Subject: Greeter robot for our restaurants

We run automated restaurants and need a pink greeter robot on wheels at the door. It is our house figure: round head, two arms with hands, a bell skirt and bright trim. It greets guests, points, speaks and leads them to a table. We will take 40 a year. It is a middle-priced product. Guests see it close up, so looks count, and our staff must be able to reach the battery and electronics.

Our gesture library drives 22 axes in head, arms and fingers. Each hand should hold a 0.2 kg menu. We need six hours on a charge at 24 V and 75 W on average. It should drive at 0.8 m/s or more and stop within 0.6 m of seeing a step down. Keep it under 1.75 m tall and 50 kg, with a base no more than 600 mm across. With its arms down it must pass a 900 mm aisle. Floors are indoor and level, with 8 mm sills, and drinks get spilt.

It must carry our touch monitor (246 x 158 x 16 mm, VESA 75 with M4), centred 1.0 to 1.3 m up. A 10 N tap on the screen must not rock the robot. Our docks have two sprung plates 60 mm apart, 115 mm above the floor, with an infrared beacon midway between them at 138 mm. They charge at 29.4 V and 3 A.

Children will touch it. A finger caught in the crook of an arm must feel less than 140 N. Please fit a stop button to IEC 60204-1, and let no cable show.

We know you as a small machine-building shop. There is no money for injection moulds, and you have nobody to laminate shells by hand.

The designer's answer:

## What the brief loads

The robot is planned at 45 kg, or 441 N. Three cases size it: a guest pushing the screen, an arm held straight out with a menu, and an 8 mm sill.

For the arm I estimate 0.85 kg for the upper arm, 0.35 kg for the forearm and 0.3 kg for the hand, plus the 0.2 kg menu. Their centres lie 0.15, 0.32, 0.50 and 0.57 m from the shoulder. That gives 9.81 × (0.13 + 0.11 + 0.15 + 0.11) ≈ 4.9 N m.

## Main choices

| Choice | Loses | Wins |
|---|---|---|
| Standing on the floor | Three wheels on a 240 mm radius in a 600 mm base: the tipping line is 120 mm out, so 441 × 0.12 / 1.136 = 47 N at the screen tips it | Two driven wheels amidships, a castor in front and behind, and a ring of skids: about 60 N from a 514 mm base |
| Spine | Aluminium tube 40 x 40 x 2: bends 2.7 mm at the screen under 60 N | The same tube in steel: 0.9 mm |
| Shoulder swing | Servo direct: 4.3 N m rated, under the 4.9 needed | 24:36 gear pair: 4.3 × 1.5 × 0.95 = 6.1 N m, and a hollow shaft for the cables |
| Finger drive | A 23.5 x 8 x 17 mm servo at each knuckle: the hub is only 13 mm wide and 14 mm across | Servos in the palm, pulling cords |
| Base shell and skirt | Powder printing: many glued sections for a skirt 548 mm tall | Rotation moulding: one simple mould each |

## Standing, starting and sills

The wheels are 140 mm hub motors on a 380 mm track. The rear castor is sprung and held on its stop by a 120 N preload. At its shortest lever, 160 mm, that resists 19 N m. A start at 0.8 m/s² takes 45 × 0.8 × 0.5 = 18 N m, with the centre of mass estimated 0.5 m up and over the drive axle. The 1 N m to spare rests on that estimate, so the start ramp must be set once the robot is weighed.

When the front castor climbs an 8 mm sill, the body pivots on the drive axle and the rear skids drop 8 × 199 / 160 = 10 mm. The other six stand 12 mm off the floor, which would leave these two only 2 mm, so they stand at 18 mm.

Braking at 1.8 m/s² takes 0.28 m from 1 m/s. It loads the front castor with 40 N m, where 70 N m would tip the robot.

## A frame that stands without its shells

An 8 mm steel chassis plate carries the wheels, battery and wheel driver. Four posts hold the electronics deck above it. The column rises from the deck to an aluminium chest frame, which carries shoulders, neck and screen. Under 60 N at the screen, the column sees about 22 MPa at its lowest cable port.

The skirt hangs from a flange on the column, and pegs only centre its hem. A 20 mm slot above the base gives the lidar about 210° of view. A wall deep in that slot rises into the skirt and keeps spills off the boards.

## Torque at each joint

| Joint | Needed, N m | Rated / peak, N m |
|---|---|---|
| Shoulder swing | 4.9 | 6.1 / 18.5 |
| Shoulder lift at 75° | 4.8 | 4.3 / 13 |
| Upper arm roll, elbow bent | 1.8 | 1.7 / 5 |
| Elbow | 1.8 | 3.0, limited to 2.5 |
| Wrist roll | 0.25 | 1.7 / 5 |
| Head pitch | 0.6 | 1.35 / 4.1 |
| Head yaw | inertia only | 1.9 / 5.8 |
| Finger, with its spring | 0.05 | 0.09 / 0.28 |
| Each wheel, braking | 2.8 | 3.5 / 10 |

Bearings carry the arm's weight at swing, lift and both rolls, so it does not rest on those servos' own bearings. Springs open the fingers, which lets them yield to a child's grip. Pins meet stops 5° past the working range at swing, head yaw and both rolls, before a lead winds up.

## Materials and processes for 40 a year

| Pieces | Material | Process, and what it asks |
|---|---|---|
| Base shell, skirt | PA6, painted | Rotation moulded shut; 4 mm walls, rounded rims, openings routed |
| Torso, head, arm covers, hands | PA12, painted | Powder printed; split for access, 2 to 2.5 mm walls on the shells |
| Waist bands, visor | PA12, chrome paint | Powder printed and sanded |
| Ear rings, neck ring | ABS, chromium-plated | Turned; round shapes only |
| Chassis plate, column | S235, painted | Laser-cut or sawn; the column is welded |
| Deck, chest plates, spars | 6061-T6 | Laser-cut flat, then drilled or tapped |
| Battery cage, screen bracket | DC01, zinc-plated | Laser-cut and bent |
| Housings, roll shafts, posts | 6061-T6 | Turned, some with milled ways |
| Gears, shoulder shafts | C45 | Turned; gears hobbed and hardened |
| Skids, skirt pegs | Acetal | Turned |

Motors, servos, bearings, castors, computers, sensors, bumper strip and battery are bought. Nothing we make needs an injection mould or hand lamination.

## Hiding the cables

The main loom climbs inside the column. Two bus leads pass through each shoulder shaft. Their plugs measure 11 x 5 mm, 12.1 mm across the corner, and the bore is 14 mm. Slots of 14 x 6 mm beside the roll motors pass the same plug.

## Stopping and charging

Each contact of the stop button opens its own relay in both drive rails. The wheel driver brakes first, and the wheel rail opens 0.8 to 2 s later. The servo rail opens at once. A touch-sensitive bumper strip round the hem, 50 to 74 mm above the floor, sets off the same stop, and so does a break in its lead. The 20 Ah pack recharges in about 20 / 3 = 7 h at the dock.

## Building and servicing

Build the chassis, then deck and column. Glue the bumper strip round the base shell, then lower shell, liner, skirt and waist over the column. Bolt on the chest, hang the torso front with its screen, and close the back. Arms and head follow; lidar and battery go in last. The battery slides out through the rear hatch. A door in the skirt's back opens the deck, and the lidar lifts out that way.

## Check against the brief

| Target | Verdict |
|---|---|
| 22 axes | Met: 2 head, 10 arm, 10 finger |
| 0.2 kg a hand | Met in brief gestures; not as a lasting hold in the worst poses. With the upper arm down and the forearm level it can be held for good: 1.8 N m on an elbow rated 3.0 and limited to 2.5 |
| Six hours at 24 V, 75 W | 480 Wh / 75 W = 6.4 h from a new, full pack; a thin margin, to be tested. Aged below 450 / 480 = 94% it misses, so room for a larger pack has to be worked out |
| 0.8 m/s | Met on a clear floor: 1.0 m/s. Whether 0.8 is safe among guests, the impact test must show |
| Stop within 0.6 m | Braking takes 0.28 m from 1 m/s; with sensing, 0.49 m of floor ahead of the axle should be enough; to be tested |
| Under 1.75 m | Met: 1.567 m |
| Under 50 kg | 45 kg estimated, without ballast against tipping; to be weighed |
| Base up to 600 mm | Met: 542 mm from the bumper strip's front to the charging contacts |
| 900 mm aisle | Met: about 730 mm, arms 11° out to clear the skirt |
| 8 mm sill | Skids clear it by 12 − 8 = 4 mm; climbing to be tested |
| Monitor centre 1.0 to 1.3 m | Met: 1.136 m. The VESA 75 screws fit, but the monitor's pocket of 246.6 x 158.6 mm leaves 0.3 mm a side, less than powder printing holds, and must grow |
| 10 N tap | 19 N m / 1.136 m = 17 N with the centre of mass over the axle, less if it lies behind; to be tested |
| Dock | Met: contacts 60 mm apart at 115 mm, eye midway at 138 mm |
| Elbow under 140 N | Not yet shown. With the arm raised the forearm's weight adds 1.8 × sin 40° = 1.2 N m, so a current limit of 3.5 N m would allow (3.5 + 1.2) / 0.029 = 162 N. It is set to 2.5 N m, for (2.5 + 1.2) / 0.029 = 128 N. Estimated weights, the current limit's error and the rotor's momentum can use up those 12 N; to be tested, and the limit lowered towards 1.8 N m if need be |
| Stop to IEC 60204-1 | Category 1 for the wheels and 0 for the arms by design; to be tested. The yellow ground that the standard asks for behind the red button must be added |
| No cable showing | Missed at close range: short black leads can be seen from below in the shoulder caps' slots, and behind the elbows. Soft black gaiters must cover both without hindering the joints; their cut and fixing have to be worked out on a moving arm |
| Battery and electronics in reach | Met for battery and deck; missed for wheel driver and converter, which need the chassis taken out. Both must move up beside the column, within reach of the skirt's door; a carrier there and new ways for their nine leads have to be worked out |
| Spilt drinks | Walled off at the slot, with no other seals; to be tested. The servo bus board lies below the gap round the neck, and needs a drip cover |
| Middle price | Not costed; quotes for 40 a year must come before release |

The weak spots are all open: the first must go, and the last can stay only at a speed that the impact test has shown to be safe:

- About 60 N at the screen tips the robot, and a leaning child can push harder. Hem and skids must go out as far as the full 600 mm allows with the bumper strip and, proud of it, the charging contacts; that adds less than 15 N but makes the hem wider than the shoulders, so the shapes of base and skirt, and the arms' way past them, have to be worked out anew. The 5 kg left for low ballast adds under 10 N more (49 × 0.22 / 1.136), so if a push test asks for more, may the robot weigh over 50 kg?
- The shoulder lift and upper arm roll exceed their ratings in the worst poses, so gestures there must be short. Does your gesture library allow that? If not, both need stronger drives.
- No joint has a holding brake, and after a stop the arms sink at about 50° a second, 0.5 m/s at the hand. They can trap a child's hand against the skirt, so stronger damping or shoulder brakes have to be worked out.
- A child whom the sensors miss is struck. The bumper strip, 11 mm proud of the base shell, then stops the wheels; without it they would push on until their current or the inertial sensor told of the touch. From 1 m/s they still run on for 0.28 m, so an impact test must set the speed among guests. At the back the charging contacts stand 6 mm proud of the strip, and a leg can meet them first. Backwards, the drop sensors give only 58 mm of warning, so speed there is held to 0.2 m/s.

## Not yet safe among children

The model that follows lacks the wider hem and skids, the gaiters, the higher place for wheel driver and converter, and the other changes named above. No greeter may meet guests until the wider hem and skids are built, and tipping, collision and a pinched finger are tested; the others must be settled before release too.

design.py (build123d, millimetres) builds the pieces and their assembly, and ends with product, the parts list, where each made piece names the folder of its shop programs. Part 1 of 5:

FILE: design.py
"""Pink restaurant greeter: a wheeled humanoid with 22 axes in head, arms and fingers. It is drawn facing -y, its left toward +x, and stands turned to face +x."""

import functools
import math

from build123d import *


X, Y, Z = Vector(1, 0, 0), Vector(0, 1, 0), Vector(0, 0, 1)
SIDES = (1, -1)  # left, right


def grid(x, y, at=(0, 0)):
    """The four corners (+-x, +-y) about a point."""
    return [(at[0] + i * x, at[1] + j * y) for j in SIDES for i in SIDES]


def circle_of(r, count, start=0.0):
    return [(r * math.cos(a), r * math.sin(a)) for k in range(count) for a in [math.radians(start + 360 * k / count)]]


def bearing_of(r, angle):
    """The point at radius r, so many degrees from the front toward the left."""
    return (r * math.sin(math.radians(angle)), -r * math.cos(math.radians(angle)))


# ---------------------------------------------------------------- fasteners and fits
PITCH = {2.5: 0.45, 3: 0.5, 4: 0.7, 5: 0.8, 6: 1.0, 8: 1.25}
TAP_DRILL = {2.5: 2.05, 3: 2.5, 4: 3.3, 5: 4.2, 6: 5.0, 8: 6.8}
CLEAR = {2.2: 2.5, 2.5: 2.9, 2.9: 3.3, 3: 3.4, 4: 4.5, 5: 5.5, 6: 6.6, 8: 9.0}
PILOT = {2.2: 1.7, 2.9: 2.3}  # for thread-forming screws in nylon
SUNK_HEAD = 2.24  # ISO 10642 head, in diameters
BEARINGS = {"6902": (15, 28, 7, 19.2), "6705": (25, 32, 4, 27.5), "6805": (25, 37, 7, 28.8)}  # bore, outside, width, inner ring
CIRCLIPS = {15: (14.3, 1.0, 2.2), 25: (23.9, 1.2, 3.0)}  # DIN 471: groove, thickness, width at the back
LEAD_IN = 0.5
SLIP, GLUE_GAP, PRINT_GAP = 0.04, 0.1, 0.3  # a hand fit, off the shaft; a glued one in a drilled hole; a fit on a printed piece
GROMMET_LIP, GROMMET_WALL = 2, 3
BUS_PLUG, SIGNAL_PLUG = (11, 5), (9, 5)  # across the keyed plugs of the servo bus and of the sensors
SHELL_WALL, COVER_WALL, ROTO_WALL, ROTO_EDGE = 2.5, 2.0, 4.0, 6.0
SEAM, SHELL_GAP = 0.3, 1.0  # between the halves of a shell; between shells that are fixed to different pieces

# ---------------------------------------------------------------- base
BASE_R, BASE_BOTTOM, BASE_TOP = 257, 42, 268
BASE_TAPER = [(246, BASE_BOTTOM), (252, 85), (256, 135), (BASE_R, 180)]  # radius, height
BASE_MOUTH_R = 237  # open underneath
WELL_R, WELL_Y = 200, 10  # the opening through base top and skirt bottom
SCOOP_FLOOR, SCOOP_BACK, SCOOP_HALF, SCOOP_FLARE, SCOOP_R, SCOOP_RIM = 234, -208, 78, 40, 14, 5.5
EYE_Z, EYE_D = 252, 12  # the eye in the scoop's back wall: a depth camera that sees the floor from 0.7 m ahead
SONAR_Z, SONAR_ANGLES = 204, (0, 44, -44, 140, -140)
SONAR_OVAL, SONAR_HOLE, SONAR_D, SONAR_LENGTH = (48, 22), 19, 15, 14
SLOT_TOP, LINER_T, LINER_R = 289, 1.0, 250
WALL_R, WALL_HALF, WALL_FRONT, WALL_CORNER, WALL_TOP, WALL_FOOT = 197, 185, -94, 10, 300, (4, 1.5)  # the wall round the electronics, deep in the slot
PEG_PLACES = [bearing_of(225, a) for a in (70, 150, -150, -70)]
PEG_D, PEG_TIP_D, PEG_TIP, PEG_PLAY = 16, 11.5, 8, 2  # the skirt hangs from the waist flange, and the pegs only centre its hem
HATCH_Z, HATCH_OPENING, HATCH_SIZE, HATCH_CORNER, HATCH_T = 140, (170, 100), (208, 124), 12, 3
HATCH_SCREWS = [(180 + a, HATCH_Z + z) for a, z in grid(22, 38)]  # angle, height
HATCH_PANEL_Y, HATCH_PANEL = 264, (120, 92)
CONTACTS, SWITCH_AT, SOCKET_AT, DOCK_EYE_AT = [(30, 115), (-30, 115)], (-30, 162), (30, 162), (0, 138)  # x, z
CONTACT_D, CONTACT_T, CONTACT_STEM = 22, 10, 6  # they stand 5 proud of switch and socket, and meet the dock's sprung plates
BUMPER_R, BUMPER_Z, BUMPER_H, BUMPER_WAY = 268, 62, 24, 110  # the strip round the hem, 6 behind the contacts; the bearing at which its lead goes in

# ---------------------------------------------------------------- chassis
WHEEL_D, WHEEL_W, TRACK = 140, 45, 380  # 5.5 inch hub motors
AXLE_D, AXLE_FLAT, AXLE_END = 16, 6.5, 124
CHASSIS_Z, CHASSIS_T, CHASSIS_R = 88, 8, 232
CHASSIS_TOP = CHASSIS_Z + CHASSIS_T
WHEEL_NOTCH = (162, 76)
AXLE_DROP, CLAMP_GAP = CHASSIS_Z - WHEEL_D / 2, 0.3  # the axle's flat stands so far proud of its block
BLOCK_X, BLOCK_SIZE, BLOCK_CORNER, BLOCK_BOLTS, BLOCK_THREAD = 144, (32, 60, AXLE_DROP + AXLE_FLAT - CLAMP_GAP), 3, grid(8, 23), 14  # axle block
CLAMP_SIZE, CLAMP_BOLTS = (32, 44, 8), grid(8, 13.5)
CASTOR_Y, CASTOR_BOLTS, CASTOR_WHEEL, CASTOR_TRAIL, CASTOR_PLATE = 182, grid(22, 22), (63, 22), 22, (60, 3)
SPRUNG_WHEEL, SPRUNG_RATE, SPRUNG_LOAD, SPRUNG_TRAVEL = 50, 4, 120, 20  # the rear castor's wheel; N/mm; N of preload, which holds it out on its stop as it stands
SKID_R, SKID_D, SKID_GAP, REAR_SKID_GAP = 216, 30, 12, 18  # just inside the hem, and clear of a 10 mm sill
SKIDS, REAR_SKIDS = ([bearing_of(SKID_R, s * a) for a in angles for s in SIDES] for angles in ((23, 60, 120), (157,)))
# The rear castor stands firm under a hand on the screen, and yields when the front one climbs that sill, so that the drive wheels keep their grip.
DROP_ANGLES, DROP_R, DROP_WAY_R, DROP_SCREWS = (41, -41, 139, -139), 210, 180, [(s * 14, 0) for s in SIDES]  # drop sensors
DROP_EYE, DROP_DIP, DROP_LENGTH, DROP_FOOT = (0, -10, -48), 30, 14, (38, 16, 4)  # each looks out under the hem, at the floor 30 beyond the shell
POSTS, POST_D = grid(112, 100), 20
WHEEL_LEADS, LEAD_HOLE = [(s * 110, -52) for s in SIDES], 20
BATTERY, BATTERY_Y, BATTERY_PLUG = (150, 200, 82), 40, (45, 64, 8)  # its socket: x, height, depth
BATTERY_PLAY, BATTERY_PAD = 2, (20, 160, 3)  # foam strips on the cage's roof and walls take up the play
CAGE_T, CAGE_BEND, CAGE_FOOT, CAGE_LENGTH = 1.5, 1.5, 20, 180  # battery cage
CAGE_SCREWS = grid(88, 72, (0, BATTERY_Y))
STOP_SIZE, STOP_T, STOP_SCREWS, STOP_SLOT = (124, 28, 40), 2, [(s * 50, 16) for s in SIDES], 9  # battery stop and latch, set up to the pack
DRIVER, DRIVER_Y, DRIVER_SCREWS = (150, 97, 31), -142, grid(70, 35)
DECK_TOP, DECK_T, DECK_R, DECK_FRONT = 248, 6, 234, -196
DECK_Z = DECK_TOP - DECK_T
DECK_WAYS, DECK_WAY_D = [(26, -71), (150, 78), (-150, 78), (0, 200)], 30  # front, left, right, rear
CONVERTER, CONVERTER_X, CONVERTER_SCREWS = (74, 74, 32), -140, [(0, s * 44) for s in SIDES]
COMPUTER, COMPUTER_AT, COMPUTER_FLANGE, COMPUTER_SCREWS = (96, 104, 38), (52, 118), 124, grid(38, 57)
LIDAR_Y, LIDAR_D, LIDAR_HEAD, LIDAR_H, LIDAR_SCREWS = -145, 76, 68, 40, grid(21, 21)  # the wall behind it leaves it 215 degrees of view
LIDAR_TURN, CARRIER_FLOOR, CARRIER_R, CARRIER_LID, CARRIER_LAP = Rot(0, 0, -45), 3, 40.5, (116, 56), 3.5  # the lidar's carrier; its lid leaves the plug a way up
CARRIER_SCREWS, CARRIER_PEGS, CARRIER_PEG = [(s * 49, 0) for s in SIDES], [(s * 20, -20) for s in SIDES], 6
BOARD_T, BOARD_LIFT = 1.6, 9
POWER_BOARD, POWER_AT, FUSE_PEGS = (116, 128), (112, -14), [(44, 33), (8, 33)]
AUDIO_BOARD, AUDIO_AT = (60, 50), (-112, -12)
BUS_BOARD, BUS_AT = (96, 60), (0, 27)
BOARD_EDGE = 4.5  # mounting holes from the edges

# ---------------------------------------------------------------- skirt, column and waist
SKIRT_TOP = 837
SKIRT = [(256, SLOT_TOP), (250, 350), (237, 418), (216, 494), (192, 562), (164, 631), (140, 687), (114, 749), (96, 801), (88, SKIRT_TOP)]
SKIRT_NECK_R = 56
DOOR_Z, DOOR_OPENING, DOOR_SIZE = 440, (190, 160), (214, 208)  # in the skirt's back
DOOR_SCREWS = [(180 + a, DOOR_Z + z) for a, z in grid(18, 92)]  # angle, height
COLUMN, COLUMN_WALL, COLUMN_CORNER, FLANGE_T, CAP_T = 40, 2, 4, 6, 8
COLUMN_TOP, COLUMN_WAY, COLUMN_PORT, COLUMN_PORT_Z = 930.5, 35, 22, 320
FOOT_SIZE, FOOT_BOLTS, CAP_D, CAP_BOLTS = 100, grid(36, 36), 108, grid(29, 29)
WAIST_FLANGE_D, WAIST_SCREWS = 150, circle_of(66, 4, 45)
BAND_T, BAND_FLANGE = 2.4, 2
LOWER_BAND_TOP = [(120, 856), (0, 856), (-25, 854), (-50, 848), (-78, 842), (-120, 840)]  # y, z
LOWER_BAND_HEM = [(120, 832), (0, 832), (-25, 828), (-55, 812), (-85, 788), (-120, 760)]
WAIST_TOP = 928
WAIST = [(75, SKIRT_TOP + BAND_FLANGE), (79.5, 858), (84, 890), (85, WAIST_TOP)]
UPPER_BAND = [(90, 905), (92, 929), (97.5, 985)]
UPPER_BAND_TOP = [(120, 931), (0, 931), (-22, 934), (-50, 948), (-78, 968), (-120, 996)]
UPPER_BAND_HEM = [(120, 911), (0, 911), (-25, 913), (-50, 918), (-78, 925), (-120, 930)]
BAND_TABS = circle_of(76, 4)

# ---------------------------------------------------------------- torso and screen
TORSO = [  # height, half width, front, back, fullness
    (925, 90.5, -90.5, 90.5, 2), (980, 96, -96, 96, 2), (1035, 107, -98, 96, 2.25), (1095, 121, -98, 93, 2.6), (1150, 131, -97, 87, 3.2),
    (1195, 134, -88, 80, 3.8), (1222, 134, -62, 75, 4.2), (1240, 132, -36, 72, 4.5), (1247, 124, -18, 65, 4.5)]
TORSO_HALF, TORSO_SPLIT = 128, 22
NECKLINE_R, NECKLINE_Z = 27, 1227  # the round notch from the neck to the top of the chest, and its floor
SHOULDER_X, SHOULDER_Y, SHOULDER_Z = 205, 12, 1165
SOCKET_R, SHOULDER_HOLE = 59, 70
SEAM_SCREWS = [(s * x, z) for x, z in ((86, 1226), (76, 975)) for s in SIDES]
SEAM_BOSS, SEAM_SPIGOT, SEAM_WELL, SEAM_FLOAT = 12, 6, 7.5, 1  # the float, either way, takes up the halves' unlike shrinkage
BACK_SCREWS = [s * 18 for s in SIDES]
SPEAKERS, SPEAKER_D, SPEAKER_EARS, SPEAKER_Y = [(s * 42, 1130) for s in SIDES], 50, 30, 72
STOP_Z, STOP_Y, STOP_HOLE, STOP_NOTCH = 1010, 98, 22.3, (3.2, 24.1)  # stop button in the keyed 22 mm hole of IEC 60947-5-1
STOP_PANEL, STOP_WELL = 6, 42  # the wall under its nut, and the room for a 27 mm box spanner
SCREEN, SCREEN_CORNER, SCREEN_AT, SCREEN_TILT = (252, 164), 9, (0, -138, 1136), 15
PANEL_T, BEZEL_WALL, RIM_T = 16, 2.7, 1
RIM_BREAK = 0.3  # on the edges that a guest's finger meets
PAD_DEPTH, PAD, PAD_DROP = 26, (110, 120), 8  # the pad behind the screen
STEP_EYE = (0, -PAD[1] / 2 - PAD_DROP, -41)  # in the pad's underside, a depth camera that sees the floor from 0.33 to 1.9 m ahead of the axle
BEZEL_SCREWS = [(s * 38, -58) for s in SIDES]  # they hold the screen on the torso until the bracket does
VESA = grid(37.5, 37.5)  # VESA 75, M4
BRACKET_T, BRACKET_W, BRACKET_UP, BRACKET_FOOT, BRACKET_WAY = 3, 94, 46, (50, -60), 30
BRACKET_SCREWS = [(s * 14, -72) for s in SIDES]

# ---------------------------------------------------------------- chest frame and geared joints
FLOOR_SIZE, FLOOR_T = (126, 116), 6
CHEST_POSTS, CHEST_POST_D = grid(53, 48), 12
SHELF_TOP, PLATE_T = 1074, 8
SHELF_HALF, SHELF_FRONT, SHELF_BACK, SHELF_NOSE = 72, -58, 58, (32, -85)
SHELF_WAY, SHELF_NOTCH = (0, -24), -4  # for the cables; the end of the notches for the screen's lower screws
GEAR_PLATE_X, GEAR_PLATE_W, GEAR_PLATE_SCREWS = 66, 68, (-22, 22)
NECK_Y, NECK_PLATE_Z, NECK_PLATE = 22, 1200, (-44, 54)
MODULE, PINION_TEETH, WHEEL_TEETH, GEAR_W, BACKLASH, GEAR_PLAY = 1.5, 24, 36, 10, 0.1, 0.06
GEAR_RATIO, GEAR_CENTRES = WHEEL_TEETH / PINION_TEETH, MODULE * (PINION_TEETH + WHEEL_TEETH) / 2
GEAR_LIFT = PLATE_T + 3.5  # from the plate's housing side to the teeth
PINION_HUB, PINION_RECESS, PINION_HOLE = 22, (22, 7), 24  # the hub runs in a plain bush 22 x 24 x 8, which takes the tooth force off the servo
HOUSING_D, HOUSING_SCREWS, HOUSING_LIP, HOUSING_PILOT = 54, circle_of(23, 4, 45), 3, 2
SHOULDER_HOUSING, NECK_HOUSING = 52, 40  # lengths
GEAR_BEARING, GEAR_HUB = "6805", (38, 10)  # the wheel's hub: diameter, length
KEY, KEY_HEIGHT, KEY_LENGTH, KEY_SEAT, KEY_RISE = 8, 7, 18, 4, 3.3  # parallel key DIN 6885 A for a 25 mm shaft: 49 MPa on its flank at the swing's peak
PIN_HOLE, PIN_OVER = 4.98, 0.01  # a stop pin's hole, from an undersize dowel reamer; how far an m6 pin is over its size
GEAR_NOSE, GEAR_PIN, OVERRUN = 8, (5, 16), 5  # a pin in each turning shaft meets its housing's nose so many degrees past the controller's limit
SHAFT_BORE, SHAFT_FLANGE, SHAFT_SPIGOT, YOKE_SCREWS = 14, (44, 6), 20, circle_of(16, 4, 45)

# ---------------------------------------------------------------- servos: nose, tail, width, thickness, case screws
LARGE = (16, 44, 34, 38, grid(8, 13, (-28, 0)))
ELBOW = (16, 44, 34, 34, grid(5.5, 11, (-34.5, 0)))
MEDIUM = (11.25, 35.25, 28.5, 34, grid(10, 11, (-22, 0)))
SIDE_SOCKET = (10, 7)  # from the tail, and from the middle
HORN_D, HORN_RISE, HORN_T, HORN_SCREWS, HORN_PILOT = 21, 2, 5.5, circle_of(8, 4, 45), (8, 2.5)
ROLL_MOTOR, ROLL_MOTOR_SCREWS, ROLL_PILOT, ROLL_HEX, ROLL_STUB = (28, 48), circle_of(8.5, 4), 10, 6, 12
ROLL_BROACH = ROLL_HEX + 0.1  # across the flats of the shaft that takes the motor's hexagon
ROLL_SOCKETS = (7, 1)  # in the motor's end
MICRO, MICRO_OFFSET, DRUM_R, DRUM_T = (23.5, 8, 17), 6, 4.5, 4

# ---------------------------------------------------------------- arms, from the shoulder's centre downward
CAP = [(-75, 61), (-40, 61), (-5, 55.5), (22, 48), (40, 38), (53, 23), (58, 0)]  # along the swing axis, radius
CAP_SLOT, CAP_ROOF, CAP_LIP = 55, 42, 0.8  # the roof ends in a lip of that radius
YOKE_BACK, YOKE_BASE, YOKE_PLAY, YOKE_Z = -67, 8, 0.1, (-25, 38)
CHEEK_T, CHEEK_R, CHEEK_SCREWS = 4, 25, [(YOKE_BACK + YOKE_BASE / 2, s * 18) for s in SIDES]  # the yoke's cheeks, which hold the lift bearings
LIFT_BEARING, LIFT_FLOAT, PACKER_T, HUB_RIM = "6705", 0.2, 2.5, 1.5
LIFT_SEAT = BEARINGS[LIFT_BEARING][1] - 0.02  # N7: the press alone holds the outer ring in its cheek
GUARD_PEGS, GUARD_PEG = [(0, s * 21) for s in SIDES], 3
CAP_SCREWS = [(s * 10, 32) for s in SIDES]  # y, z
SPAR_T, SPAR_W = 3, 30
LINK_D, LINK_TOP, LINK_END, LINK_ROWS = 46, 26, 80, (33, 45)
RING_D, RING_H, WRIST_D, WRIST_MOUNT = 53, 18, 46, 16
RING_DEPTH = 36  # the bright ring runs on inside the arm's cover, so that its bearings stand 25 apart
BUSH = (14, 5)  # the yoke bush's bore and length
ROLL_SCREWS = [bearing_of(18, s * a) for s, angles in ((1, (40, 140)), (-1, (45, 135))) for a in angles]  # uneven, so that the cup fits one way only
ROLL_WAY, ROLL_WAY_SIZE = 18, (14, 6)  # a slot that lets a finished lead through with its plug
ROLL_NOTCH = BUS_PLUG[0] + 2  # in the link's wall, for the plug of the roll motor's side socket
ROLL_NOSE, ROLL_MOUTH, ROLL_PIN = (29, 6), 24, (5, 24)  # the end stop: the housing's nose, its bore, and a hardened pin through both walls of the shaft, at 430 MPa under 15 N m
ROLL_LIP, ROLL_RECESS, ROLL_FLOOR, ROLL_GRIP = 2, 1.5, 3, 12
ROLL_NECK, ROLL_HEAD, ROLL_HEAD_D, PAIR = 12, (20, 10), 40, 5.5
UPPER_ARM, WRIST_SEAM, FOREARM = 232, 138, 232
WRIST_FACE = 135  # top of the wrist's bearing housing, from the elbow
UPPER_COVER = [(-262, 29, -28, 28, 5), (-232, 29.5, -29.5, 29.5, 5), (-205, 29.5, -32, 32, 4.8), (-175, 29.5, -32.5, 32.5, 4.2), (-135, 28.5, -30, 30, 3), (-99, 28, -28, 28, 2.3)]
FOREARM_COVER = [(-WRIST_SEAM + 0.5, 26, -28, 28, 3), (-100, 27.5, -29, 29, 3.6), (-60, 28.5, -29.5, 29.5, 4.5), (-30, 28.5, -28.5, 28.5, 5)]
CUFF = [(-26, 24.5, -26.5, 26.5, 4.5), (0, 25, -27, 27, 4.5), (50, 25.5, -27, 27, 3.6), (FOREARM - WRIST_SEAM - 0.5, 26, -28, 28, 3)]
UPPER_SCREW, FOREARM_SCREWS, CUFF_SCREW = 142, (52, 94), 55
ELBOW_END_R, ELBOW_GAP, FOREARM_CORNER, ELBOW_NOTCH, FOREARM_NOTCH, CUFF_END = 28, 3.5, 20, 202, 63, 24
ELBOW_DRUM, ELBOW_RUN, ELBOW_LIP = 27, 1, 25  # the black drum in the elbow's window; the forearm's gap to it; the upper cover's lip, from the middle
CROOK, ELBOW_BACK, ELBOW_HEEL = 10, 24, 18  # the forearm's black core: its front, its back and the top of that. Bent 100 degrees, the crook is still 14 wide
ELBOW_WAY, ELBOW_PEGS = 3.5, (-35, -44)  # the lead's groove round the drum; the pegs of the forearm's guard
HAND_BOARD, HAND_BOARD_Z, BOARD_RIB = (38, 30), 36, 5.2
WRIST_SPAR_W, WRIST_SPAR_Z, CUFF_LEDGE = 24, (22, 68), 2.5  # the cuff's seat, from the wrist's centre

# ---------------------------------------------------------------- hands, from the wrist's centre; the palm faces -y
WRIST_BEND, TONGUE_R, TONGUE_HALF, WRIST_KEY = 34, 18, 20.4, 12
PALM = [(-122, 34.5, -7, 7, 4), (-112, 36, -13, 14, 3.6), (-95, 36, -17, 17, 3.2), (-70, 33, -19, 17.5, 2.8), (-48, 25, -18, 18, 2.5), (-26, 20, -17.5, 17.5, 2.6), (0, 19.5, -17, 17, 3)]
PALM_ROOM, HAND_BACK, HAND_SPLIT = (-107, -20), (-105, -28), 3
HAND_SCREWS = [(0, -36), (24, -66), (-24, -66)]  # x, z
KNUCKLE_Z, KNUCKLE_R, KNUCKLE_HALF, FINGER_PITCH = -122, 7.5, 35, 16.5
FINGERS = {"Finger": (72, 50), "Middle finger": (78, 50), "Little finger": (62, 48), "Thumb": (66, 8)}  # length, bend
FINGER_ORDER = (("index", "Finger"), ("middle", "Middle finger"), ("ring", "Finger"), ("little", "Little finger"))
HUB_R, HUB_W, PIN_D, CORD_R, CORD_X, FINGER_TRAVEL = 7, 13, 2, 6, 4.4, 80
CORD_D, CORD_CLAMP = 0.5, (-1, 4.2, -12)  # the screw in each finger's back that clamps its cord
CORD_RATIO = CORD_R / DRUM_R  # the cord stays wrapped on hub and drum: a finger's stroke takes 8.4 mm, 107 of the servo's 180 degrees
THUMB_AT, THUMB_OPEN, THUMB_LUGS = (22, -23, -86), 102, 10
FINGER_POSE, THUMB_POSE = 20, 52  # degrees closed
COIL_R, COIL_W, WIRE, LEG = 2.7, 4.2, 0.6, 16  # torsion spring
MICRO_Y, MICRO_PITCH, MICRO_Z, THUMB_MICRO_Z = -6, 13, -96, -54

# ---------------------------------------------------------------- neck and head
NECK_D, NECK_Z, NECK_HEAD, NECK_BORE = 56, (1243, 1306), (1266, 1282), 14
NECK_RING_Z, NECK_LAP = 1224, (53.5, 4)  # the bright ring at the neck's foot
NECK_SCREWS, CHEEK_SCREW_Z = (1270.5, 1277.5), 1275
PITCH_Z, YAW_RANGE, FRAME_PLAY = 1330, (-60, 60), 0.1
HEAD = [
    (1277, 16, -34, -2, 2), (1283, 34, -49, 24, 2), (1295, 50, -63, 50, 2), (1314, 66, -78, 71, 2), (1350, 85, -98, 92, 2), (1380, 94, -106, 106, 2),
    (1420, 100, -108, 116, 2), (1455, 98, -103, 118, 2), (1488, 89, -88, 112, 2), (1520, 68, -63, 89, 2), (1540, 42, -34, 58, 2), (1549, 14, -5, 25, 2)]
HEAD_MOUTH = (61, -29, 64)  # width, front and back of the neck's opening
EAR_X, EAR_Y, EAR_Z, EAR_R, EAR_H, EAR_DISC, EAR_DOME = 90, 10, 1420, 51, 27, 72, 6
EAR_FLOOR, EAR_SEAT, EAR_BOARD, EAR_WAY, EAR_SCREWS = 3, 7, 58, 10, circle_of(23, 4, 45)
EAR_CORD, EAR_GROOVE, EAR_GROOVE_Z = 1.5, (1.2, 2), 3  # O-ring 69 x 1.5; its groove: depth from the bore, width
VISOR_T = 2.0
VISOR_TOP = [(56, 1461), (48, 1473), (35, 1484), (12, 1491), (-13, 1490), (-37, 1482), (-67, 1462), (-88, 1444), (-102, 1434), (-120, 1429)]
VISOR_HEM = [(50, 1456), (42, 1464), (26, 1472), (5, 1476), (-22, 1472), (-42, 1459), (-58, 1434), (-74, 1404), (-87, 1381), (-101, 1363), (-120, 1352)]
WINDOW_TOP, WINDOW = 1422, (76, 41)
CAMERA_Y, CAMERA_Z, CAMERA_SCREWS = -72, 1404, grid(14, 14)
CROWN_Z, MIC_D, MIC_TOP, MIC_GROOVE, MIC_BOARD_Z, MIC_SCREWS = 1546, 44, 1567, 39, 1559, [(s * 11, 0) for s in SIDES]

POSE = {1: (-6, 10, -35, 6, 78), -1: (-11, 11, 28, 14, -6)}
ARM_RANGES = ((-30, 120), (0, 75), (-60, 60), (0, 100), (-90, 90))  # the controller's limits; it must also keep the hands off the skirt

SCREEN_PLANE = Plane(SCREEN_AT, x_dir=X, z_dir=(0, -math.cos(math.radians(SCREEN_TILT)), math.sin(math.radians(SCREEN_TILT))))
STEP_SIGHT = SCREEN_PLANE.location * Plane(STEP_EYE, x_dir=X, z_dir=-Y).location


# ================================================================ features that many pieces share
def facing(at, way):
    return Plane(Vector(at), z_dir=Vector(way))


def level(points, z):
    return [(x, y, z) for x, y in points]


def boss(starts, way, d, length, mode=Mode.ADD):
    with Locations(*[facing(at, way) for at in starts]):
        Cylinder(d / 2, length, align=(Align.CENTER, Align.CENTER, Align.MIN), mode=mode)


def drill(starts, way, d, depth):
    boss(starts, way, d, depth, Mode.SUBTRACT)


def tap_blind(starts, way, d, depth):
    """A thread, and its core hole three pitches deeper."""
    drill(starts, way, d, depth)
    drill(starts, way, TAP_DRILL[d], depth + 3 * PITCH[d])


def countersink(starts, way, d, depth):
    drill(starts, way, CLEAR[d], depth)
    with Locations(*[facing(at, way) for at in starts]):
        Cone(SUNK_HEAD * d / 2, CLEAR[d] / 2, (SUNK_HEAD * d - CLEAR[d]) / 2, align=(Align.CENTER, Align.CENTER, Align.MIN), mode=Mode.SUBTRACT)


def sockets(starts, way, size=SIGNAL_PLUG):
    """The mouths of keyed sockets in a face that looks that way."""
    with Locations(*[Plane(Vector(at), x_dir=Y if abs(way.X) else X, z_dir=way) for at in starts]):
        Box(*size, 2, mode=Mode.SUBTRACT)


def block(xs, ys, zs):
    return Solid.make_box(*(abs(b - a) for a, b in (xs, ys, zs)), Plane(tuple(min(v) for v in (xs, ys, zs))))


def rod(start, way, d, length):
    return Solid.make_cylinder(d / 2, length, facing(start, way))


def cut(*solids):
    add(list(solids), mode=Mode.SUBTRACT)


def keep(solid):
    add(solid, mode=Mode.INTERSECT)


def creases(part):
    """The edges at which two faces meet at an angle."""
    def kink(edge):
        normals = [face.normal_at(edge @ 0.5) for face in part.faces() if edge in face.edges()]
        return normals[0].get_angle(normals[-1])

    return [edge for edge in part.edges() if kink(edge) > 10]


def stepped(start, *steps, inside=False, edge=LEAD_IN):
    """(radius, z) along a shaft or bore, from steps (diameter, end). Outer corners get a chamfer; a circlip's groove stays sharp."""
    out, sign = [], -1 if inside else 1
    spans = list(zip([start] + [end for _, end in steps], steps))
    for k, (z0, (d, z1)) in enumerate(spans):
        def broken(other):
            if not 0 <= other < len(spans):
                return True
            return sign * (d - spans[other][1][0]) / 2 > edge + 0.6 and z1 - z0 > 2 * edge and not (inside and d < 15)
        out += [(d / 2 - sign * edge, z0), (d / 2, z0 + edge)] if d and broken(k - 1) else [(d / 2, z0)]
        out += [(d / 2, z1 - edge), (d / 2 - sign * edge, z1)] if d and broken(k + 1) else [(d / 2, z1)]
    return out


def nose_cut(swing, pin, inside, outside):
    """Where a ring is cut off across x, so that a radial pin, which points along +x in the middle of its travel, meets it OVERRUN past swing either way."""
    reach = swing + OVERRUN
    r = (inside if reach < 90 else outside) / 2
    return round(r * math.cos(math.radians(reach) + math.asin(pin / 2 / r)), 1)


def half_section(outside, inside=None):
    """The sketch that a turned piece is revolved from."""
    with BuildSketch(Plane.XZ) as section:
        with BuildLine():
            Polyline(*outside, *(inside or [(0, outside[0][1]), (0, outside[-1][1])])[::-1], close=True)
        make_face()
    return section.sketch


def side_view(top, hem, reach=150):
    """A prism across the robot between two curves (y, z); each runs level behind its second point, if its first two are level."""
    with BuildPart() as prism:
        with BuildSketch(Plane.YZ):
            with BuildLine():
                for curve in (top, hem):
                    if curve[0][1] == curve[1][1]:
                        Line(*curve[:2])
                        Spline(*curve[1:], tangents=[(-1, 0), Vector(curve[-1]) - Vector(curve[-2])])
                    else:
                        Spline(*curve)
                Line(top[0], hem[0])
                Line(top[-1], hem[-1])
            make_face()
        extrude(amount=reach, both=True)
    return prism.part


def overlay(body, prism, thickness):
    """A trim that lies on the body where the prism crosses it; its edges stand square to the surface."""
    return Solid.thicken(body.faces().sort_by(SortBy.AREA)[-1].intersect(prism).face(), thickness)


def beside(points, by, count=24):
    """A curve (r, z) moved outward, square to itself, and carried on at both ends."""
    curve = Edge.make_spline([Vector(p) for p in points])
    moved = [curve.position_at(k / count) + curve.tangent_at(k / count).rotate(Axis.Z, -90) * by for k in range(count + 1)]
    return [(p.X, p.Y) for p in (moved[0] - curve.tangent_at(0) * 8, *moved, moved[-1] + curve.tangent_at(1) * 8)]


def bell(points, top=None):
    """The solid of revolution inside a curve (r, z), carried straight up to top."""
    with BuildPart() as solid:
        with BuildSketch(Plane.XZ):
            with BuildLine():
                (r, z), foot = points[-1], points[0]
                if top:
                    Spline(*points, tangents=[Vector(points[1]) - Vector(foot), (0, 1)])
                    Line((r, z), (r, top))
                else:
                    Spline(*points)
                Polyline((r, top or z), (0, top or z), (0, foot[1]), foot)
            make_face()
        revolve(axis=Axis.Z)
    return solid.part.rotate(Axis.Z, 115)


def even(rows, count):
    """Rows at even steps, on curves that pass through the given ones and never overshoot."""
    steps = [math.hypot(b[0] - a[0], max(abs(v - u) for u, v in zip(a[1:4], b[1:4]))) for a, b in zip(rows, rows[1:])]
    rates = [[(v - u) / h for u, v in zip(a, b)] for a, b, h in zip(rows, rows[1:], steps)]
    slopes = [rates[0], *([2 * p * q / (p + q) if p * q > 0 else 0 for p, q in zip(a, b)] for a, b in zip(rates, rates[1:])), rates[-1]]
    out = []
    for i in range(count):
        s, k = i * sum(steps) / (count - 1), 0
        while k < len(steps) - 1 and s > steps[k]:
            s, k = s - steps[k], k + 1
        t, h = s / steps[k], steps[k]
        out.append([(1 + 2 * t) * (1 - t) ** 2 * a + t * (1 - t) ** 2 * h * p + t * t * (3 - 2 * t) * b + t * t * (t - 1) * h * q
                    for a, b, p, q in zip(rows[k], rows[k + 1], slopes[k], slopes[k + 1])])
    return out


def oval(z, half, front, back, fullness, start, count=32):
    """A level section: an ellipse at fullness 2, nearly a rectangle at 5."""
    points = []
    for c, s in circle_of(1, count, start):
        r = (abs(c) ** fullness + abs(s) ** fullness) ** (-1 / fullness)
        points.append(Vector(half * r * c, (front + back) / 2 + (back - front) / 2 * r * s, z))
    return Wire([Edge.make_spline(points, periodic=True, parameters=list(range(count + 1)))])


def flowing(rows, count, start=90):
    """The smooth solid through rows (z, half width, front, back, fullness)."""
    return Solid.make_loft([oval(*row, start) for row in even(rows, count)])


def thinner(rows, wall, past=1.0):
    """The rows of the room inside a sleeve; it runs out past both ends."""
    last = len(rows) - 1
    return [(z + past * ((k == last) - (k == 0)), half - wall, front + wall, back - wall, n) for k, (z, half, front, back, n) in enumerate(rows)]


def plate(width, depth, corner):
    with BuildSketch() as outline:
        RectangleRounded(width, depth, corner)
    return outline.sketch


def radial(angle, z, r=BASE_R):
    """A plane on the base's wall, so many degrees from the front: z outward, y up."""
    x, y = bearing_of(1, angle)
    return Plane((r * x, r * y, z), x_dir=(-y, x, 0), z_dir=(x, y, 0))


def on_skirt(angle, z, grow=0.0):
    """A plane on the skirt's wall, so many degrees from the front: z along the wall's normal."""
    wall = Edge.make_spline([Vector(p) for p in SKIRT])
    at = Vector(wall.intersect(Axis((0, z, 0), X)).vertices()[0])
    out = wall.tangent_at(at).rotate(Axis.Z, -90)
    return Plane((*bearing_of(at.X, angle), z), z_dir=(*bearing_of(out.X, angle), out.Y)).offset(grow)


def from_behind(y, x=0, z=0):
    """A plane that looks backward: z along +y, y up."""
    return Plane((x, y, z), x_dir=-X, z_dir=Y)


# ================================================================ base, skirt and waist
def base_radius(z):
    wall = Edge.make_spline([Vector(p) for p in BASE_TAPER], [Vector(BASE_TAPER[1]) - Vector(BASE_TAPER[0]), Y])
    return wall.intersect(Axis((0, z, 0), X)).vertices()[0].X


def base_drum(grow):
    return bell([(r + grow, z - grow * (z == BASE_BOTTOM)) for r, z in BASE_TAPER], BASE_TOP + grow)


def scoop(grow):
    """The hollow under the lidar's slot, with flared cheeks and a rounded floor."""
    rise = 2 * (BASE_TOP - SCOOP_FLOOR)
    half = SCOOP_HALF + grow * math.tan(math.radians(45 - SCOOP_FLARE / 2))
    wide = half + rise * math.tan(math.radians(SCOOP_FLARE))
    with BuildPart() as hollow:
        with BuildSketch(Plane.XZ.offset(-SCOOP_BACK - grow)) as front:
            with Locations((0, SCOOP_FLOOR - grow)):
                Polygon((-half, 0), (half, 0), (wide, rise), (-wide, rise), align=None)
            fillet(front.vertices().sort_by(Axis.Y)[:2], SCOOP_R + grow)
        extrude(amount=80)
        fillet(hollow.faces().sort_by(Axis.Y)[-1].edges().sort_by(Axis.Z)[:-1], ROTO_EDGE + grow)
    return hollow.part


@functools.cache
def base_body(wall=0.0):
    """The base as it leaves the mould; with wall, the room inside."""
    with BuildPart() as body:
        add(base_drum(-wall))
        fillet([body.faces().filter_by(Plane.XY).sort_by(Axis.Z)[k].edge() for k in (0, -1)], ROTO_EDGE - wall)
        cut(scoop(wall))
        fillet(creases(body.part), SCOOP_RIM - wall)
    return body.part


def hatch_screw_planes(grow=0.0):
    return [radial(angle, z, base_radius(z) + grow) for angle, z in HATCH_SCREWS]


def make_base_shell():
    with BuildPart() as shell:
        add(base_body())
        cut(base_body(ROTO_WALL))
        drill([(0, 0, BASE_BOTTOM - 1)], Z, 2 * BASE_MOUTH_R, ROTO_WALL + 3)
        drill([(0, WELL_Y, BASE_TOP + 1)], -Z, 2 * WELL_R, ROTO_WALL + 3)
        drill(level(PEG_PLACES, BASE_TOP + 1), -Z, CLEAR[5], ROTO_WALL + 3)
        for at in [radial(angle, SONAR_Z, BASE_R + 1) for angle in SONAR_ANGLES]:
            drill([at.origin], -at.z_dir, SONAR_HOLE, ROTO_WALL + 3)
        drill([(0, SCOOP_BACK - 1, EYE_Z)], Y, EYE_D + GLUE_GAP, ROTO_WALL + 3)
        at = radial(BUMPER_WAY, BUMPER_Z, base_radius(BUMPER_Z) + 1)
        drill([at.origin], -at.z_dir, 6, ROTO_WALL + 3)
        extrude(from_behind(BASE_R + 1, z=HATCH_Z) * plate(*HATCH_OPENING, HATCH_CORNER), amount=-30, mode=Mode.SUBTRACT)
        for at in hatch_screw_planes(1):
            drill([at.origin], -at.z_dir, 5, ROTO_WALL + 3)
    return shell.part


def make_sonar_window():
    with BuildPart() as window:
        with BuildSketch(Plane.XY.offset(-4)):
            SlotOverall(*SONAR_OVAL)
        extrude(amount=8)
        keep(rod((0, -20, -BASE_R), Y, 2 * BASE_R + 3, 40))
        cut(rod((0, -20, -BASE_R), Y, 2 * BASE_R + 0.2, 40))
        boss([(0, 0, 0.8)], -Z, SONAR_HOLE - PRINT_GAP, 10)
        chamfer(window.faces().sort_by(Axis.Z)[0].edge(), LEAD_IN)
        drill([(0, 0, 3)], -Z, SONAR_D + PRINT_GAP, 15)
    return window.part


def make_bumper_strip():
    """A touch-sensitive edge, glued round the hem below the hatch; it hides the hole for its lead."""
    with BuildPart() as strip:
        boss([(0, 0, BUMPER_Z - BUMPER_H / 2)], Z, 2 * BUMPER_R, BUMPER_H)
        fillet(strip.edges().filter_by(GeomType.CIRCLE), 6)
        cut(base_drum(0.1))
    return strip.part


def make_hatch():
    # The battery's service hatch, with switch, socket, charging contacts and the docking eye between them
    panel = from_behind(HATCH_PANEL_Y, z=HATCH_Z)
    with BuildPart() as hatch:
        extrude(panel * plate(*HATCH_SIZE, HATCH_CORNER), amount=-50)
        keep(base_drum(HATCH_T + 0.1))
        extrude(panel * plate(*HATCH_PANEL, HATCH_CORNER), amount=-20)
        cut(base_drum(0.1))
        extrude(panel.offset(-SHELL_WALL) * plate(*(v - 2 * SHELL_WALL for v in HATCH_PANEL), HATCH_CORNER - SHELL_WALL), amount=-25, mode=Mode.SUBTRACT)
        for at in hatch_screw_planes(HATCH_T + 2):
            drill([at.origin], -at.z_dir, CLEAR[4], 8)
            drill([at.origin], -at.z_dir, 9, 2.5)
        drill([(x, HATCH_PANEL_Y, z) for x, z in CONTACTS], -Y, CLEAR[CONTACT_STEM], 5)
        drill([(SOCKET_AT[0], HATCH_PANEL_Y, SOCKET_AT[1])], -Y, 16.3, 5)
        eye = [(DOCK_EYE_AT[0], HATCH_PANEL_Y, DOCK_EYE_AT[1])]
        boss(eye, -Y, EYE_D + 5, 7)
        drill(eye, -Y, EYE_D + PRINT_GAP, 7)
        extrude(from_behind(HATCH_PANEL_Y, *SWITCH_AT) * plate(19.2, 12.9, 0.1), amount=-5, mode=Mode.SUBTRACT)  # 19.2 x 12.9 rocker cut-out
    return hatch.part


def wall_outline(grow):
    """The plan of the wall round boards, computers and column; the lidar stands in front of it."""
    with BuildSketch() as outline:
        with Locations((0, WELL_Y)):
            Circle(WALL_R + grow)
        with Locations((0, WALL_FRONT - grow)):
            Rectangle(2 * (WALL_HALF + grow), 4 * WALL_R, align=(Align.CENTER, Align.MIN), mode=Mode.INTERSECT)
        fillet([v for v in outline.vertices() if v.Y < WALL_FRONT + 10], WALL_CORNER + grow)
    return outline.sketch


def lid_outline(grow):
    """The plan of the way through which the lidar's carrier is lifted out, with its plug in."""
    with BuildSketch() as outline:
        Circle(CARRIER_R + grow)
        with Locations((0, CARRIER_R + grow)):
            RectangleRounded(*(v + 2 * grow for v in CARRIER_LID), 8 + grow, align=(Align.CENTER, Align.MAX))
    return outline.sketch


CARRIER_H = BASE_TOP + LINER_T + PRINT_GAP + COVER_WALL - DECK_TOP
LIDAR_PLACE = Pos(0, LIDAR_Y, DECK_TOP + CARRIER_FLOOR) * LIDAR_TURN


def make_lidar_carrier():
    """A cup whose lid laps the liner. With its two thumb screws undone it lifts into the skirt, and comes out by the door."""
    with BuildPart() as carrier:
        with BuildSketch():
            Circle(CARRIER_R)
            SlotCenterToCenter(2 * CARRIER_SCREWS[0][0], 12)
        extrude(amount=CARRIER_H)
        extrude(Plane.XY.offset(CARRIER_H) * lid_outline(CARRIER_LAP), amount=-COVER_WALL)
        boss(level(CARRIER_PEGS, 0), -Z, CARRIER_PEG - PRINT_GAP, 4)
        chamfer([face.edge() for face in carrier.faces().group_by(Axis.Z)[0]], LEAD_IN)
        drill([(0, 0, CARRIER_FLOOR)], Z, LIDAR_D + 2 * PRINT_GAP, CARRIER_H)
        drill(level(CARRIER_SCREWS, 0), Z, CLEAR[5], CARRIER_H)
        countersink([(LIDAR_TURN * Pos(x, y)).position for x, y in LIDAR_SCREWS], Z, 3, CARRIER_FLOOR)
        cut(LIDAR_TURN * block((-8, 8), (0, CARRIER_R + 1), (CARRIER_FLOOR + 2, CARRIER_FLOOR + 14)))  # for the plug
    return carrier.part


def make_slot_liner():
    """Closes the top of the base: only the lidar's carrier and the walled bay stand through it."""
    with BuildPart() as liner:
        with BuildSketch():
            Circle(LINER_R)
            with Locations((0, SCOOP_BACK)):
                Rectangle(2 * (SCOOP_HALF + SCOOP_FLARE), 100, align=(Align.CENTER, Align.MAX), mode=Mode.SUBTRACT)
            add(wall_outline(-COVER_WALL), mode=Mode.SUBTRACT)
            with Locations((0, LIDAR_Y)):
                add(lid_outline(0.5), mode=Mode.SUBTRACT)
        extrude(amount=LINER_T)
        drill(level(PEG_PLACES, 0), Z, CLEAR[5], LINER_T)
    return liner.part


def make_slot_wall():
    """Sealed to the liner, it rises into the skirt, and keeps spills and cutlery from the boards."""
    height = WALL_TOP - BASE_TOP - LINER_T
    with BuildPart() as wall:
        extrude(wall_outline(WALL_FOOT[0]), amount=WALL_FOOT[1])
        extrude(wall_outline(0), amount=height)
        extrude(wall_outline(-COVER_WALL), amount=height, mode=Mode.SUBTRACT)
    return wall.part


@functools.cache
def skirt_body(wall=0.0):
    """The skirt as it leaves the mould; with wall, the room inside."""
    with BuildPart() as body:
        add(bell(beside(SKIRT, -wall)).rotate(Axis.Z, -75))
        keep(block((-300, 300), (-300, 300), (SLOT_TOP + wall, SKIRT_TOP - wall)))
        fillet([face.edge() for face in body.faces().filter_by(Plane.XY)], ROTO_EDGE - wall)
    return body.part


def make_skirt():
    with BuildPart() as skirt:
        add(skirt_body())
        cut(skirt_body(ROTO_WALL))
        drill([(0, WELL_Y, SLOT_TOP - 1)], Z, 2 * WELL_R, ROTO_WALL + 3)
        drill(level(PEG_PLACES, SLOT_TOP - 1), Z, PEG_TIP_D + 0.5, ROTO_WALL + 3)
        drill([(0, 0, SKIRT_TOP + 1)], -Z, 2 * SKIRT_NECK_R, ROTO_WALL + 3)
        drill(level(WAIST_SCREWS, SKIRT_TOP + 1), -Z, CLEAR[4], ROTO_WALL + 3)
        extrude(from_behind(BASE_R, z=DOOR_Z) * plate(*DOOR_OPENING, HATCH_CORNER), amount=-100, mode=Mode.SUBTRACT)
        for at in [on_skirt(*place, 1) for place in DOOR_SCREWS]:
            drill([at.origin], -at.z_dir, 5, ROTO_WALL + 3)
    return skirt.part


def make_skirt_door():
    # It opens the deck: fuses, boards, computers and their plugs
    with BuildPart() as door:
        extrude(from_behind(BASE_R + 5, z=DOOR_Z) * plate(*DOOR_SIZE, 2 * HATCH_CORNER), amount=-110)
        keep(bell(beside(SKIRT, HATCH_T + 0.1)).rotate(Axis.Z, -75))
        cut(bell(beside(SKIRT, 0.1)).rotate(Axis.Z, -75))
        for at in [on_skirt(*place, HATCH_T + 2) for place in DOOR_SCREWS]:
            drill([at.origin], -at.z_dir, CLEAR[4], 8)
            drill([at.origin], -at.z_dir, 9, 2.5)
    return door.part


def make_lower_band():
    r = SKIRT[-1][0] + SHELL_GAP
    curve = [p for p in beside(SKIRT, SHELL_GAP, 40) if 745 < p[1] < SKIRT_TOP - 8]
    with BuildPart() as band:
        add(overlay(bell(curve + [(r + 0.4, SKIRT_TOP), (r - 0.5, 860)]), side_view(LOWER_BAND_TOP, LOWER_BAND_HEM), BAND_T))
        boss([(0, 0, SKIRT_TOP)], Z, 2 * r + BAND_T, BAND_FLANGE)
        drill([(0, 0, SKIRT_TOP)], Z, 2 * SKIRT_NECK_R, BAND_FLANGE)
        drill(level(WAIST_SCREWS, SKIRT_TOP), Z, CLEAR[4], BAND_FLANGE)
    return band.part


def make_waist():
    bottom = WAIST[0][1]
    with BuildPart() as waist:
        add(bell(WAIST))
        cut(bell([(r - SHELL_WALL, z + 3 * (z == bottom)) for r, z in WAIST]))
        for x, y in BAND_TABS:
            boss([(x, y, WAIST_TOP)], -Z, 9, 12)
            boss([(x * 1.05, y * 1.05, WAIST_TOP)], -Z, 7, 12)
        drill(level(BAND_TABS, WAIST_TOP), -Z, PILOT[2.9], 12)
        drill([(0, 0, bottom)], Z, 2 * SKIRT_NECK_R, 3)
        drill(level(WAIST_SCREWS, bottom), Z, CLEAR[4], 3)
    return waist.part


def make_upper_band():
    with BuildPart() as band:
        add(bell(UPPER_BAND))
        cut(bell([(r - BAND_T, z) for r, z in UPPER_BAND]))
        keep(side_view(UPPER_BAND_TOP, UPPER_BAND_HEM))
        with BuildSketch(Plane.XY.offset(WAIST_TOP)):  # hidden tabs
            with PolarLocations(BAND_TABS[0][0] + 4.2, len(BAND_TABS)):
                Rectangle(21, 14)
        extrude(amount=BAND_FLANGE)
        drill(level(BAND_TABS, WAIST_TOP), Z, CLEAR[2.9], BAND_FLANGE)
    return band.part


# ================================================================ torso and screen
@functools.cache
def torso_body(wall=0.0):
    """The torso with its neckline, shoulder sockets and the screen's pad; with wall, the room inside."""
    rows = [(z - wall * min(max((z - 1150) / 70, 0), 1), *rest) for z, *rest in thinner(TORSO, wall, 0)]
    half = TORSO_HALF - wall
    with BuildPart() as body:
        add(flowing(rows, 24))
        boss([(-140, SHOULDER_Y, SHOULDER_Z)], X, 2 * (SOCKET_R - wall), 280)
        keep(block((-half, half), (-150, 150), (900, 1300)))
        pad = SCREEN_PLANE.offset(-PAD_DEPTH - wall) * Pos(0, -PAD_DROP) * plate(*(v - 2 * wall for v in PAD), 8 - wall)
        extrude(pad, amount=-50)
        drill([(0, NECK_Y, NECKLINE_Z + NECKLINE_R)], -Y, 2 * (NECKLINE_R + wall), 120)
    return body.part

@functools.cache
def torso_shell():
    above_band = side_view([(120, 1300), (0, 1300), (-150, 1300)], [(y, z + SHELL_GAP) for y, z in UPPER_BAND_TOP] + [(-150, 1017)])
    with BuildPart() as shell:
        add(torso_body())
        cut(torso_body(SHELL_WALL))
        keep(above_band)
        drill([(0, NECK_Y, NECKLINE_Z - 2 * SHELL_WALL)], Z, NECK_D + 3, 30)
        drill([(-140, SHOULDER_Y, SHOULDER_Z)], X, SHOULDER_HOLE, 280)
    return shell.part


def seam_bosses(y0, y1):
    """Bosses along y, each tied to the nearest wall by a rib."""
    parts = []
    for x, z in SEAM_SCREWS:
        rib = block((x - 1, x + 1), (y0, y1), (z, z + 30)) if z > SHOULDER_Z else block((x, x * 1.5), (y0, y1), (z - 1, z + 1))
        parts.append((rod((x, y0, z), Y, SEAM_BOSS, y1 - y0) + rib) & torso_body(SHELL_WALL / 2))
    return parts


def seam_holes(y, d, depth):
    """The first is round, and locates the back; the others are slots that point at it."""
    first, *others = SEAM_SCREWS
    with BuildSketch(Plane.XZ.offset(-y)) as holes:
        with Locations(first):
            Circle(d / 2)
        for x, z in others:
            with Locations((x, z)):
                SlotCenterToCenter(2 * SEAM_FLOAT, d, rotation=math.degrees(math.atan2(z - first[1], x - first[0])))
    extrude(holes.sketch, amount=depth, dir=Y, mode=Mode.SUBTRACT)


def make_torso_front():
    split = TORSO_SPLIT - SEAM / 2
    with BuildPart() as front:
        add(torso_shell())
        keep(block((-150, 150), (-200, split), (900, 1300)))
        add(seam_bosses(split - 14, split))
        boss([(x, split, z) for x, z in SEAM_SCREWS], Y, SEAM_SPIGOT, 2)  # spigots that locate the back
        drill([(x, split + 2, z) for x, z in SEAM_SCREWS], -Y, PILOT[2.9], 16)
        pad = SCREEN_PLANE.offset(-PAD_DEPTH + 1)
        drill([pad.from_local_coords(p) for p in VESA], -pad.z_dir, CLEAR[4], 5)
        drill([pad.from_local_coords(p) for p in BEZEL_SCREWS], -pad.z_dir, CLEAR[2.9], 5)
        drill([pad.origin], -pad.z_dir, 26, 5)
        boss([SCREEN_PLANE.from_local_coords(Vector(STEP_EYE) + Y)], SCREEN_PLANE.y_dir, EYE_D + 5, 3.5)
        drill([STEP_SIGHT.position], SCREEN_PLANE.y_dir, EYE_D + PRINT_GAP, 5)
        deep, side = (BRACKET_FACE + 1, BRACKET_FACE - 4), BRACKET_W / 2 + PRINT_GAP  # a ledge and two guides seat it on the bracket
        add(SCREEN_PLANE * block((-30, 30), (BRACKET_UP + PRINT_GAP, PAD[1] / 2 - PAD_DROP - 1), deep))
        add([SCREEN_PLANE * block((s * side, s * (PAD[0] / 2 - 1)), (-25, 0), deep) for s in SIDES])
    return front.part


def grille(x, z):
    return [(x + u, 60, z + v) for u, v in [(0, 0), *circle_of(8, 6), *circle_of(16, 12)]]


def make_torso_back():
    # Speaker grilles
    split, shelf = TORSO_SPLIT + SEAM / 2, SHELF_TOP - PLATE_T / 2
    ears = [(x, SPEAKER_Y, z + s * SPEAKER_EARS) for x, z in SPEAKERS for s in SIDES]
    with BuildPart() as inside:
        boss([(x, SPEAKER_Y, z) for x, z in SPEAKERS], Y, SPEAKER_D, 30)
        drill([(x, SPEAKER_Y, z) for x, z in SPEAKERS], Y, SPEAKER_D - 4, 30)
        boss(ears, Y, 7, 30)
        boss([(x, SHELF_BACK, shelf) for x in BACK_SCREWS], Y, 13, 50)
        keep(torso_body(SHELL_WALL / 2))
    with BuildPart() as back:
        add(torso_shell())
        keep(block((-150, 150), (split, 200), (900, 1300)))
        add(seam_bosses(TORSO_SPLIT - SEAM / 2, 100))
        add(inside.part)
        seam_holes(split - 1, SEAM_SPIGOT + PRINT_GAP, 3)
        seam_holes(split, CLEAR[2.9], 10)
        drill([(x, TORSO_SPLIT + 5, z) for x, z in SEAM_SCREWS], Y, SEAM_WELL, 90)
        drill([(x, SHELF_BACK, shelf) for x in BACK_SCREWS], Y, CLEAR[4], 5)
        drill([(x, SHELF_BACK + 4, shelf) for x in BACK_SCREWS], Y, 8.5, 50)
        drill(ears, Y, PILOT[2.9], 8)
        drill([hole for x, z in SPEAKERS for hole in grille(x, z)], Y, 3.5, 50)
        boss([(0, STOP_Y, STOP_Z)], -Y, STOP_WELL + 5, STOP_PANEL + 2)
        drill([(0, STOP_Y - STOP_PANEL, STOP_Z)], -Y, STOP_WELL, 8)
        drill([(0, STOP_Y, STOP_Z)], -Y, STOP_HOLE, 10)
        cut(block((-STOP_NOTCH[0] / 2, STOP_NOTCH[0] / 2), (STOP_Y - STOP_PANEL, STOP_Y), (STOP_Z, STOP_Z + STOP_NOTCH[1] - STOP_HOLE / 2)))
    return back.part


def make_screen_bezel():
    floor = PANEL_T + SHELL_WALL
    with BuildPart() as bezel:
        extrude(Plane.XY.offset(-RIM_T) * plate(*SCREEN, SCREEN_CORNER), amount=RIM_T - floor)
        fillet(bezel.faces().sort_by(Axis.Z)[0].edges(), 2.5)
        extrude(plate(*(v - 2 * BEZEL_WALL for v in SCREEN), SCREEN_CORNER - BEZEL_WALL), amount=-PANEL_T, mode=Mode.SUBTRACT)
        with BuildSketch(Plane.XY.offset(-floor)):
            with Locations((0, -PAD_DROP)):
                RectangleRounded(*PAD, 8)
                RectangleRounded(*(v - 2 * SHELL_WALL for v in PAD), 8 - SHELL_WALL, mode=Mode.SUBTRACT)
            with Locations(*VESA, *BEZEL_SCREWS):
                Circle(5)
        extrude(amount=floor - PAD_DEPTH)
        drill(level(BEZEL_SCREWS, -PAD_DEPTH), Z, PILOT[2.9], PAD_DEPTH - PANEL_T)
        drill(level(VESA, 0), -Z, CLEAR[4], PAD_DEPTH)
        drill([(0, 0, 0)], -Z, 26, PAD_DEPTH)
    return bezel.part


def make_screen_rim():
    with BuildPart() as rim:
        with BuildSketch():
            RectangleRounded(*SCREEN, SCREEN_CORNER)
            RectangleRounded(*(v - 2 * BEZEL_WALL for v in SCREEN), SCREEN_CORNER - BEZEL_WALL, mode=Mode.SUBTRACT)
        extrude(amount=RIM_T)
        chamfer(rim.faces().sort_by(Axis.Z)[-1].edges(), RIM_BREAK)
    return rim.part


# ================================================================ neck and head
def neck_sleeve_profile():
    foot = NECK_Z[0] - NECK_LAP[1]
    return stepped(foot, (NECK_LAP[0], NECK_Z[0]), (NECK_D, NECK_Z[1]), edge=0.3), stepped(foot, (NECK_D - 2 * SHELL_WALL, NECK_Z[1]), inside=True, edge=0.3)


def neck_ring_profile():
    """It shows in the neckline, and shuts the gears off from it."""
    bore = (NECK_D - 2 * SHELL_WALL, NECK_Z[0] - NECK_LAP[1]), (NECK_LAP[0] + GLUE_GAP, NECK_Z[0])
    return stepped(NECK_RING_Z, (NECK_D, NECK_Z[0]), edge=0.3), stepped(NECK_RING_Z, *bore, inside=True, edge=0.3)


def make_neck_sleeve():
    with BuildPart() as sleeve:
        revolve(half_section(*neck_sleeve_profile()), Axis.Z)
        countersink([(0, NECK_D / 2, z) for z in NECK_SCREWS], -Y, 3, 5)
    return sleeve.part


@functools.cache
def head_body(grow=0.0):
    """The egg, grown or shrunk by so much all round."""
    middle, tall = (HEAD[0][0] + HEAD[-1][0]) / 2, (HEAD[-1][0] - HEAD[0][0]) / 2
    _, half, front, back, _ = max(HEAD, key=lambda row: row[1])
    mid, deep = (front + back) / 2, 1 + 2 * grow / (back - front)
    return flowing([(middle + (z - middle) * (1 + grow / tall), a * (1 + grow / half), mid + (f - mid) * deep, mid + (b - mid) * deep, n) for z, a, f, b, n in HEAD], 26)


def ear_points(x, points):
    return [(x, EAR_Y + u, EAR_Z + v) for u, v in points]


@functools.cache
def head_shell():
    with BuildPart() as room:
        add(head_body(-SHELL_WALL))
        for s in SIDES:
            drill(ear_points(s * (EAR_X - SHELL_WALL), [(0, 0)]), s * X, 2 * (EAR_R + SHELL_WALL), 20)
        drill([(0, EAR_Y, CROWN_Z - 3)], Z, 80, 10)
    with BuildPart() as shell:
        add(head_body())
        boss(ear_points(-EAR_X, [(0, 0)]), X, 2 * EAR_R - 2, 2 * EAR_X)
        cut(room.part)
        for s in SIDES:
            drill(ear_points(s * EAR_X, [(0, 0)]), s * X, 2 * EAR_R + 0.6, 20)
        drill(ear_points(-EAR_X, EAR_SCREWS), X, CLEAR[2.9], 2 * EAR_X)
        drill(ear_points(-EAR_X, [(0, 0)]), X, EAR_WAY, 2 * EAR_X)
        drill([(0, EAR_Y, CROWN_Z)], Z, MIC_D + 0.6, 10)
        drill([(0, EAR_Y, CROWN_Z)], -Z, MIC_GROOVE + 0.4, 10)
        width, front, back = HEAD_MOUTH
        with BuildSketch(Plane.XY.offset(PITCH_Z)):
            with Locations((0, (front + back) / 2)):
                SlotOverall(back - front, width, rotation=90)
        extrude(amount=-70, mode=Mode.SUBTRACT)
    return shell.part


def make_head_front():
    with BuildPart() as front:
        add(head_shell())
        keep(block((-150, 150), (-150, EAR_Y - SEAM / 2), (1200, 1600)))
        drill([(0, CAMERA_Y, CAMERA_Z)], -Y, 24, 50)
    return front.part


def make_head_back():
    with BuildPart() as back:
        add(head_shell())
        keep(block((-150, 150), (EAR_Y + SEAM / 2, 150), (1200, 1600)))
    return back.part


def window_prism(grow):
    with BuildPart() as prism:
        with BuildSketch(Plane.XZ.offset(60)) as outline:
            with Locations((0, WINDOW_TOP)):
                Ellipse(WINDOW[0] / 2 + grow + 1, WINDOW[1] + grow)
            with Locations((0, WINDOW_TOP + grow)):
                Rectangle(200, 100, align=(Align.CENTER, Align.MIN), mode=Mode.SUBTRACT)
            fillet(outline.vertices().group_by(Axis.Y)[-1], 8 + grow)
        extrude(amount=70)
    return prism.part


def make_visor():
    """Glued to the face only: its tips spring aside when the back of the head comes off."""
    with BuildPart() as visor:
        add(overlay(head_body(0.1), side_view(VISOR_TOP, VISOR_HEM), VISOR_T))
        cut(window_prism(PRINT_GAP))
    return visor.part


def make_visor_window():
    with BuildPart() as window:
        add(head_body(VISOR_T + 0.1))
        keep(window_prism(0))
        cut(head_body(0.1))
    return window.part


def ear_ring_profile():
    outside = [(EAR_R, 0), (EAR_R, 3), (EAR_DISC / 2 + 3, EAR_H - 1), (EAR_DISC / 2 + 1.5, EAR_H)]
    return outside, [(EAR_WAY / 2, 0)] + stepped(0, (EAR_WAY, EAR_FLOOR), (EAR_DISC - 4, EAR_H - EAR_SEAT), (EAR_DISC, EAR_H), inside=True, edge=0.3)[2:]
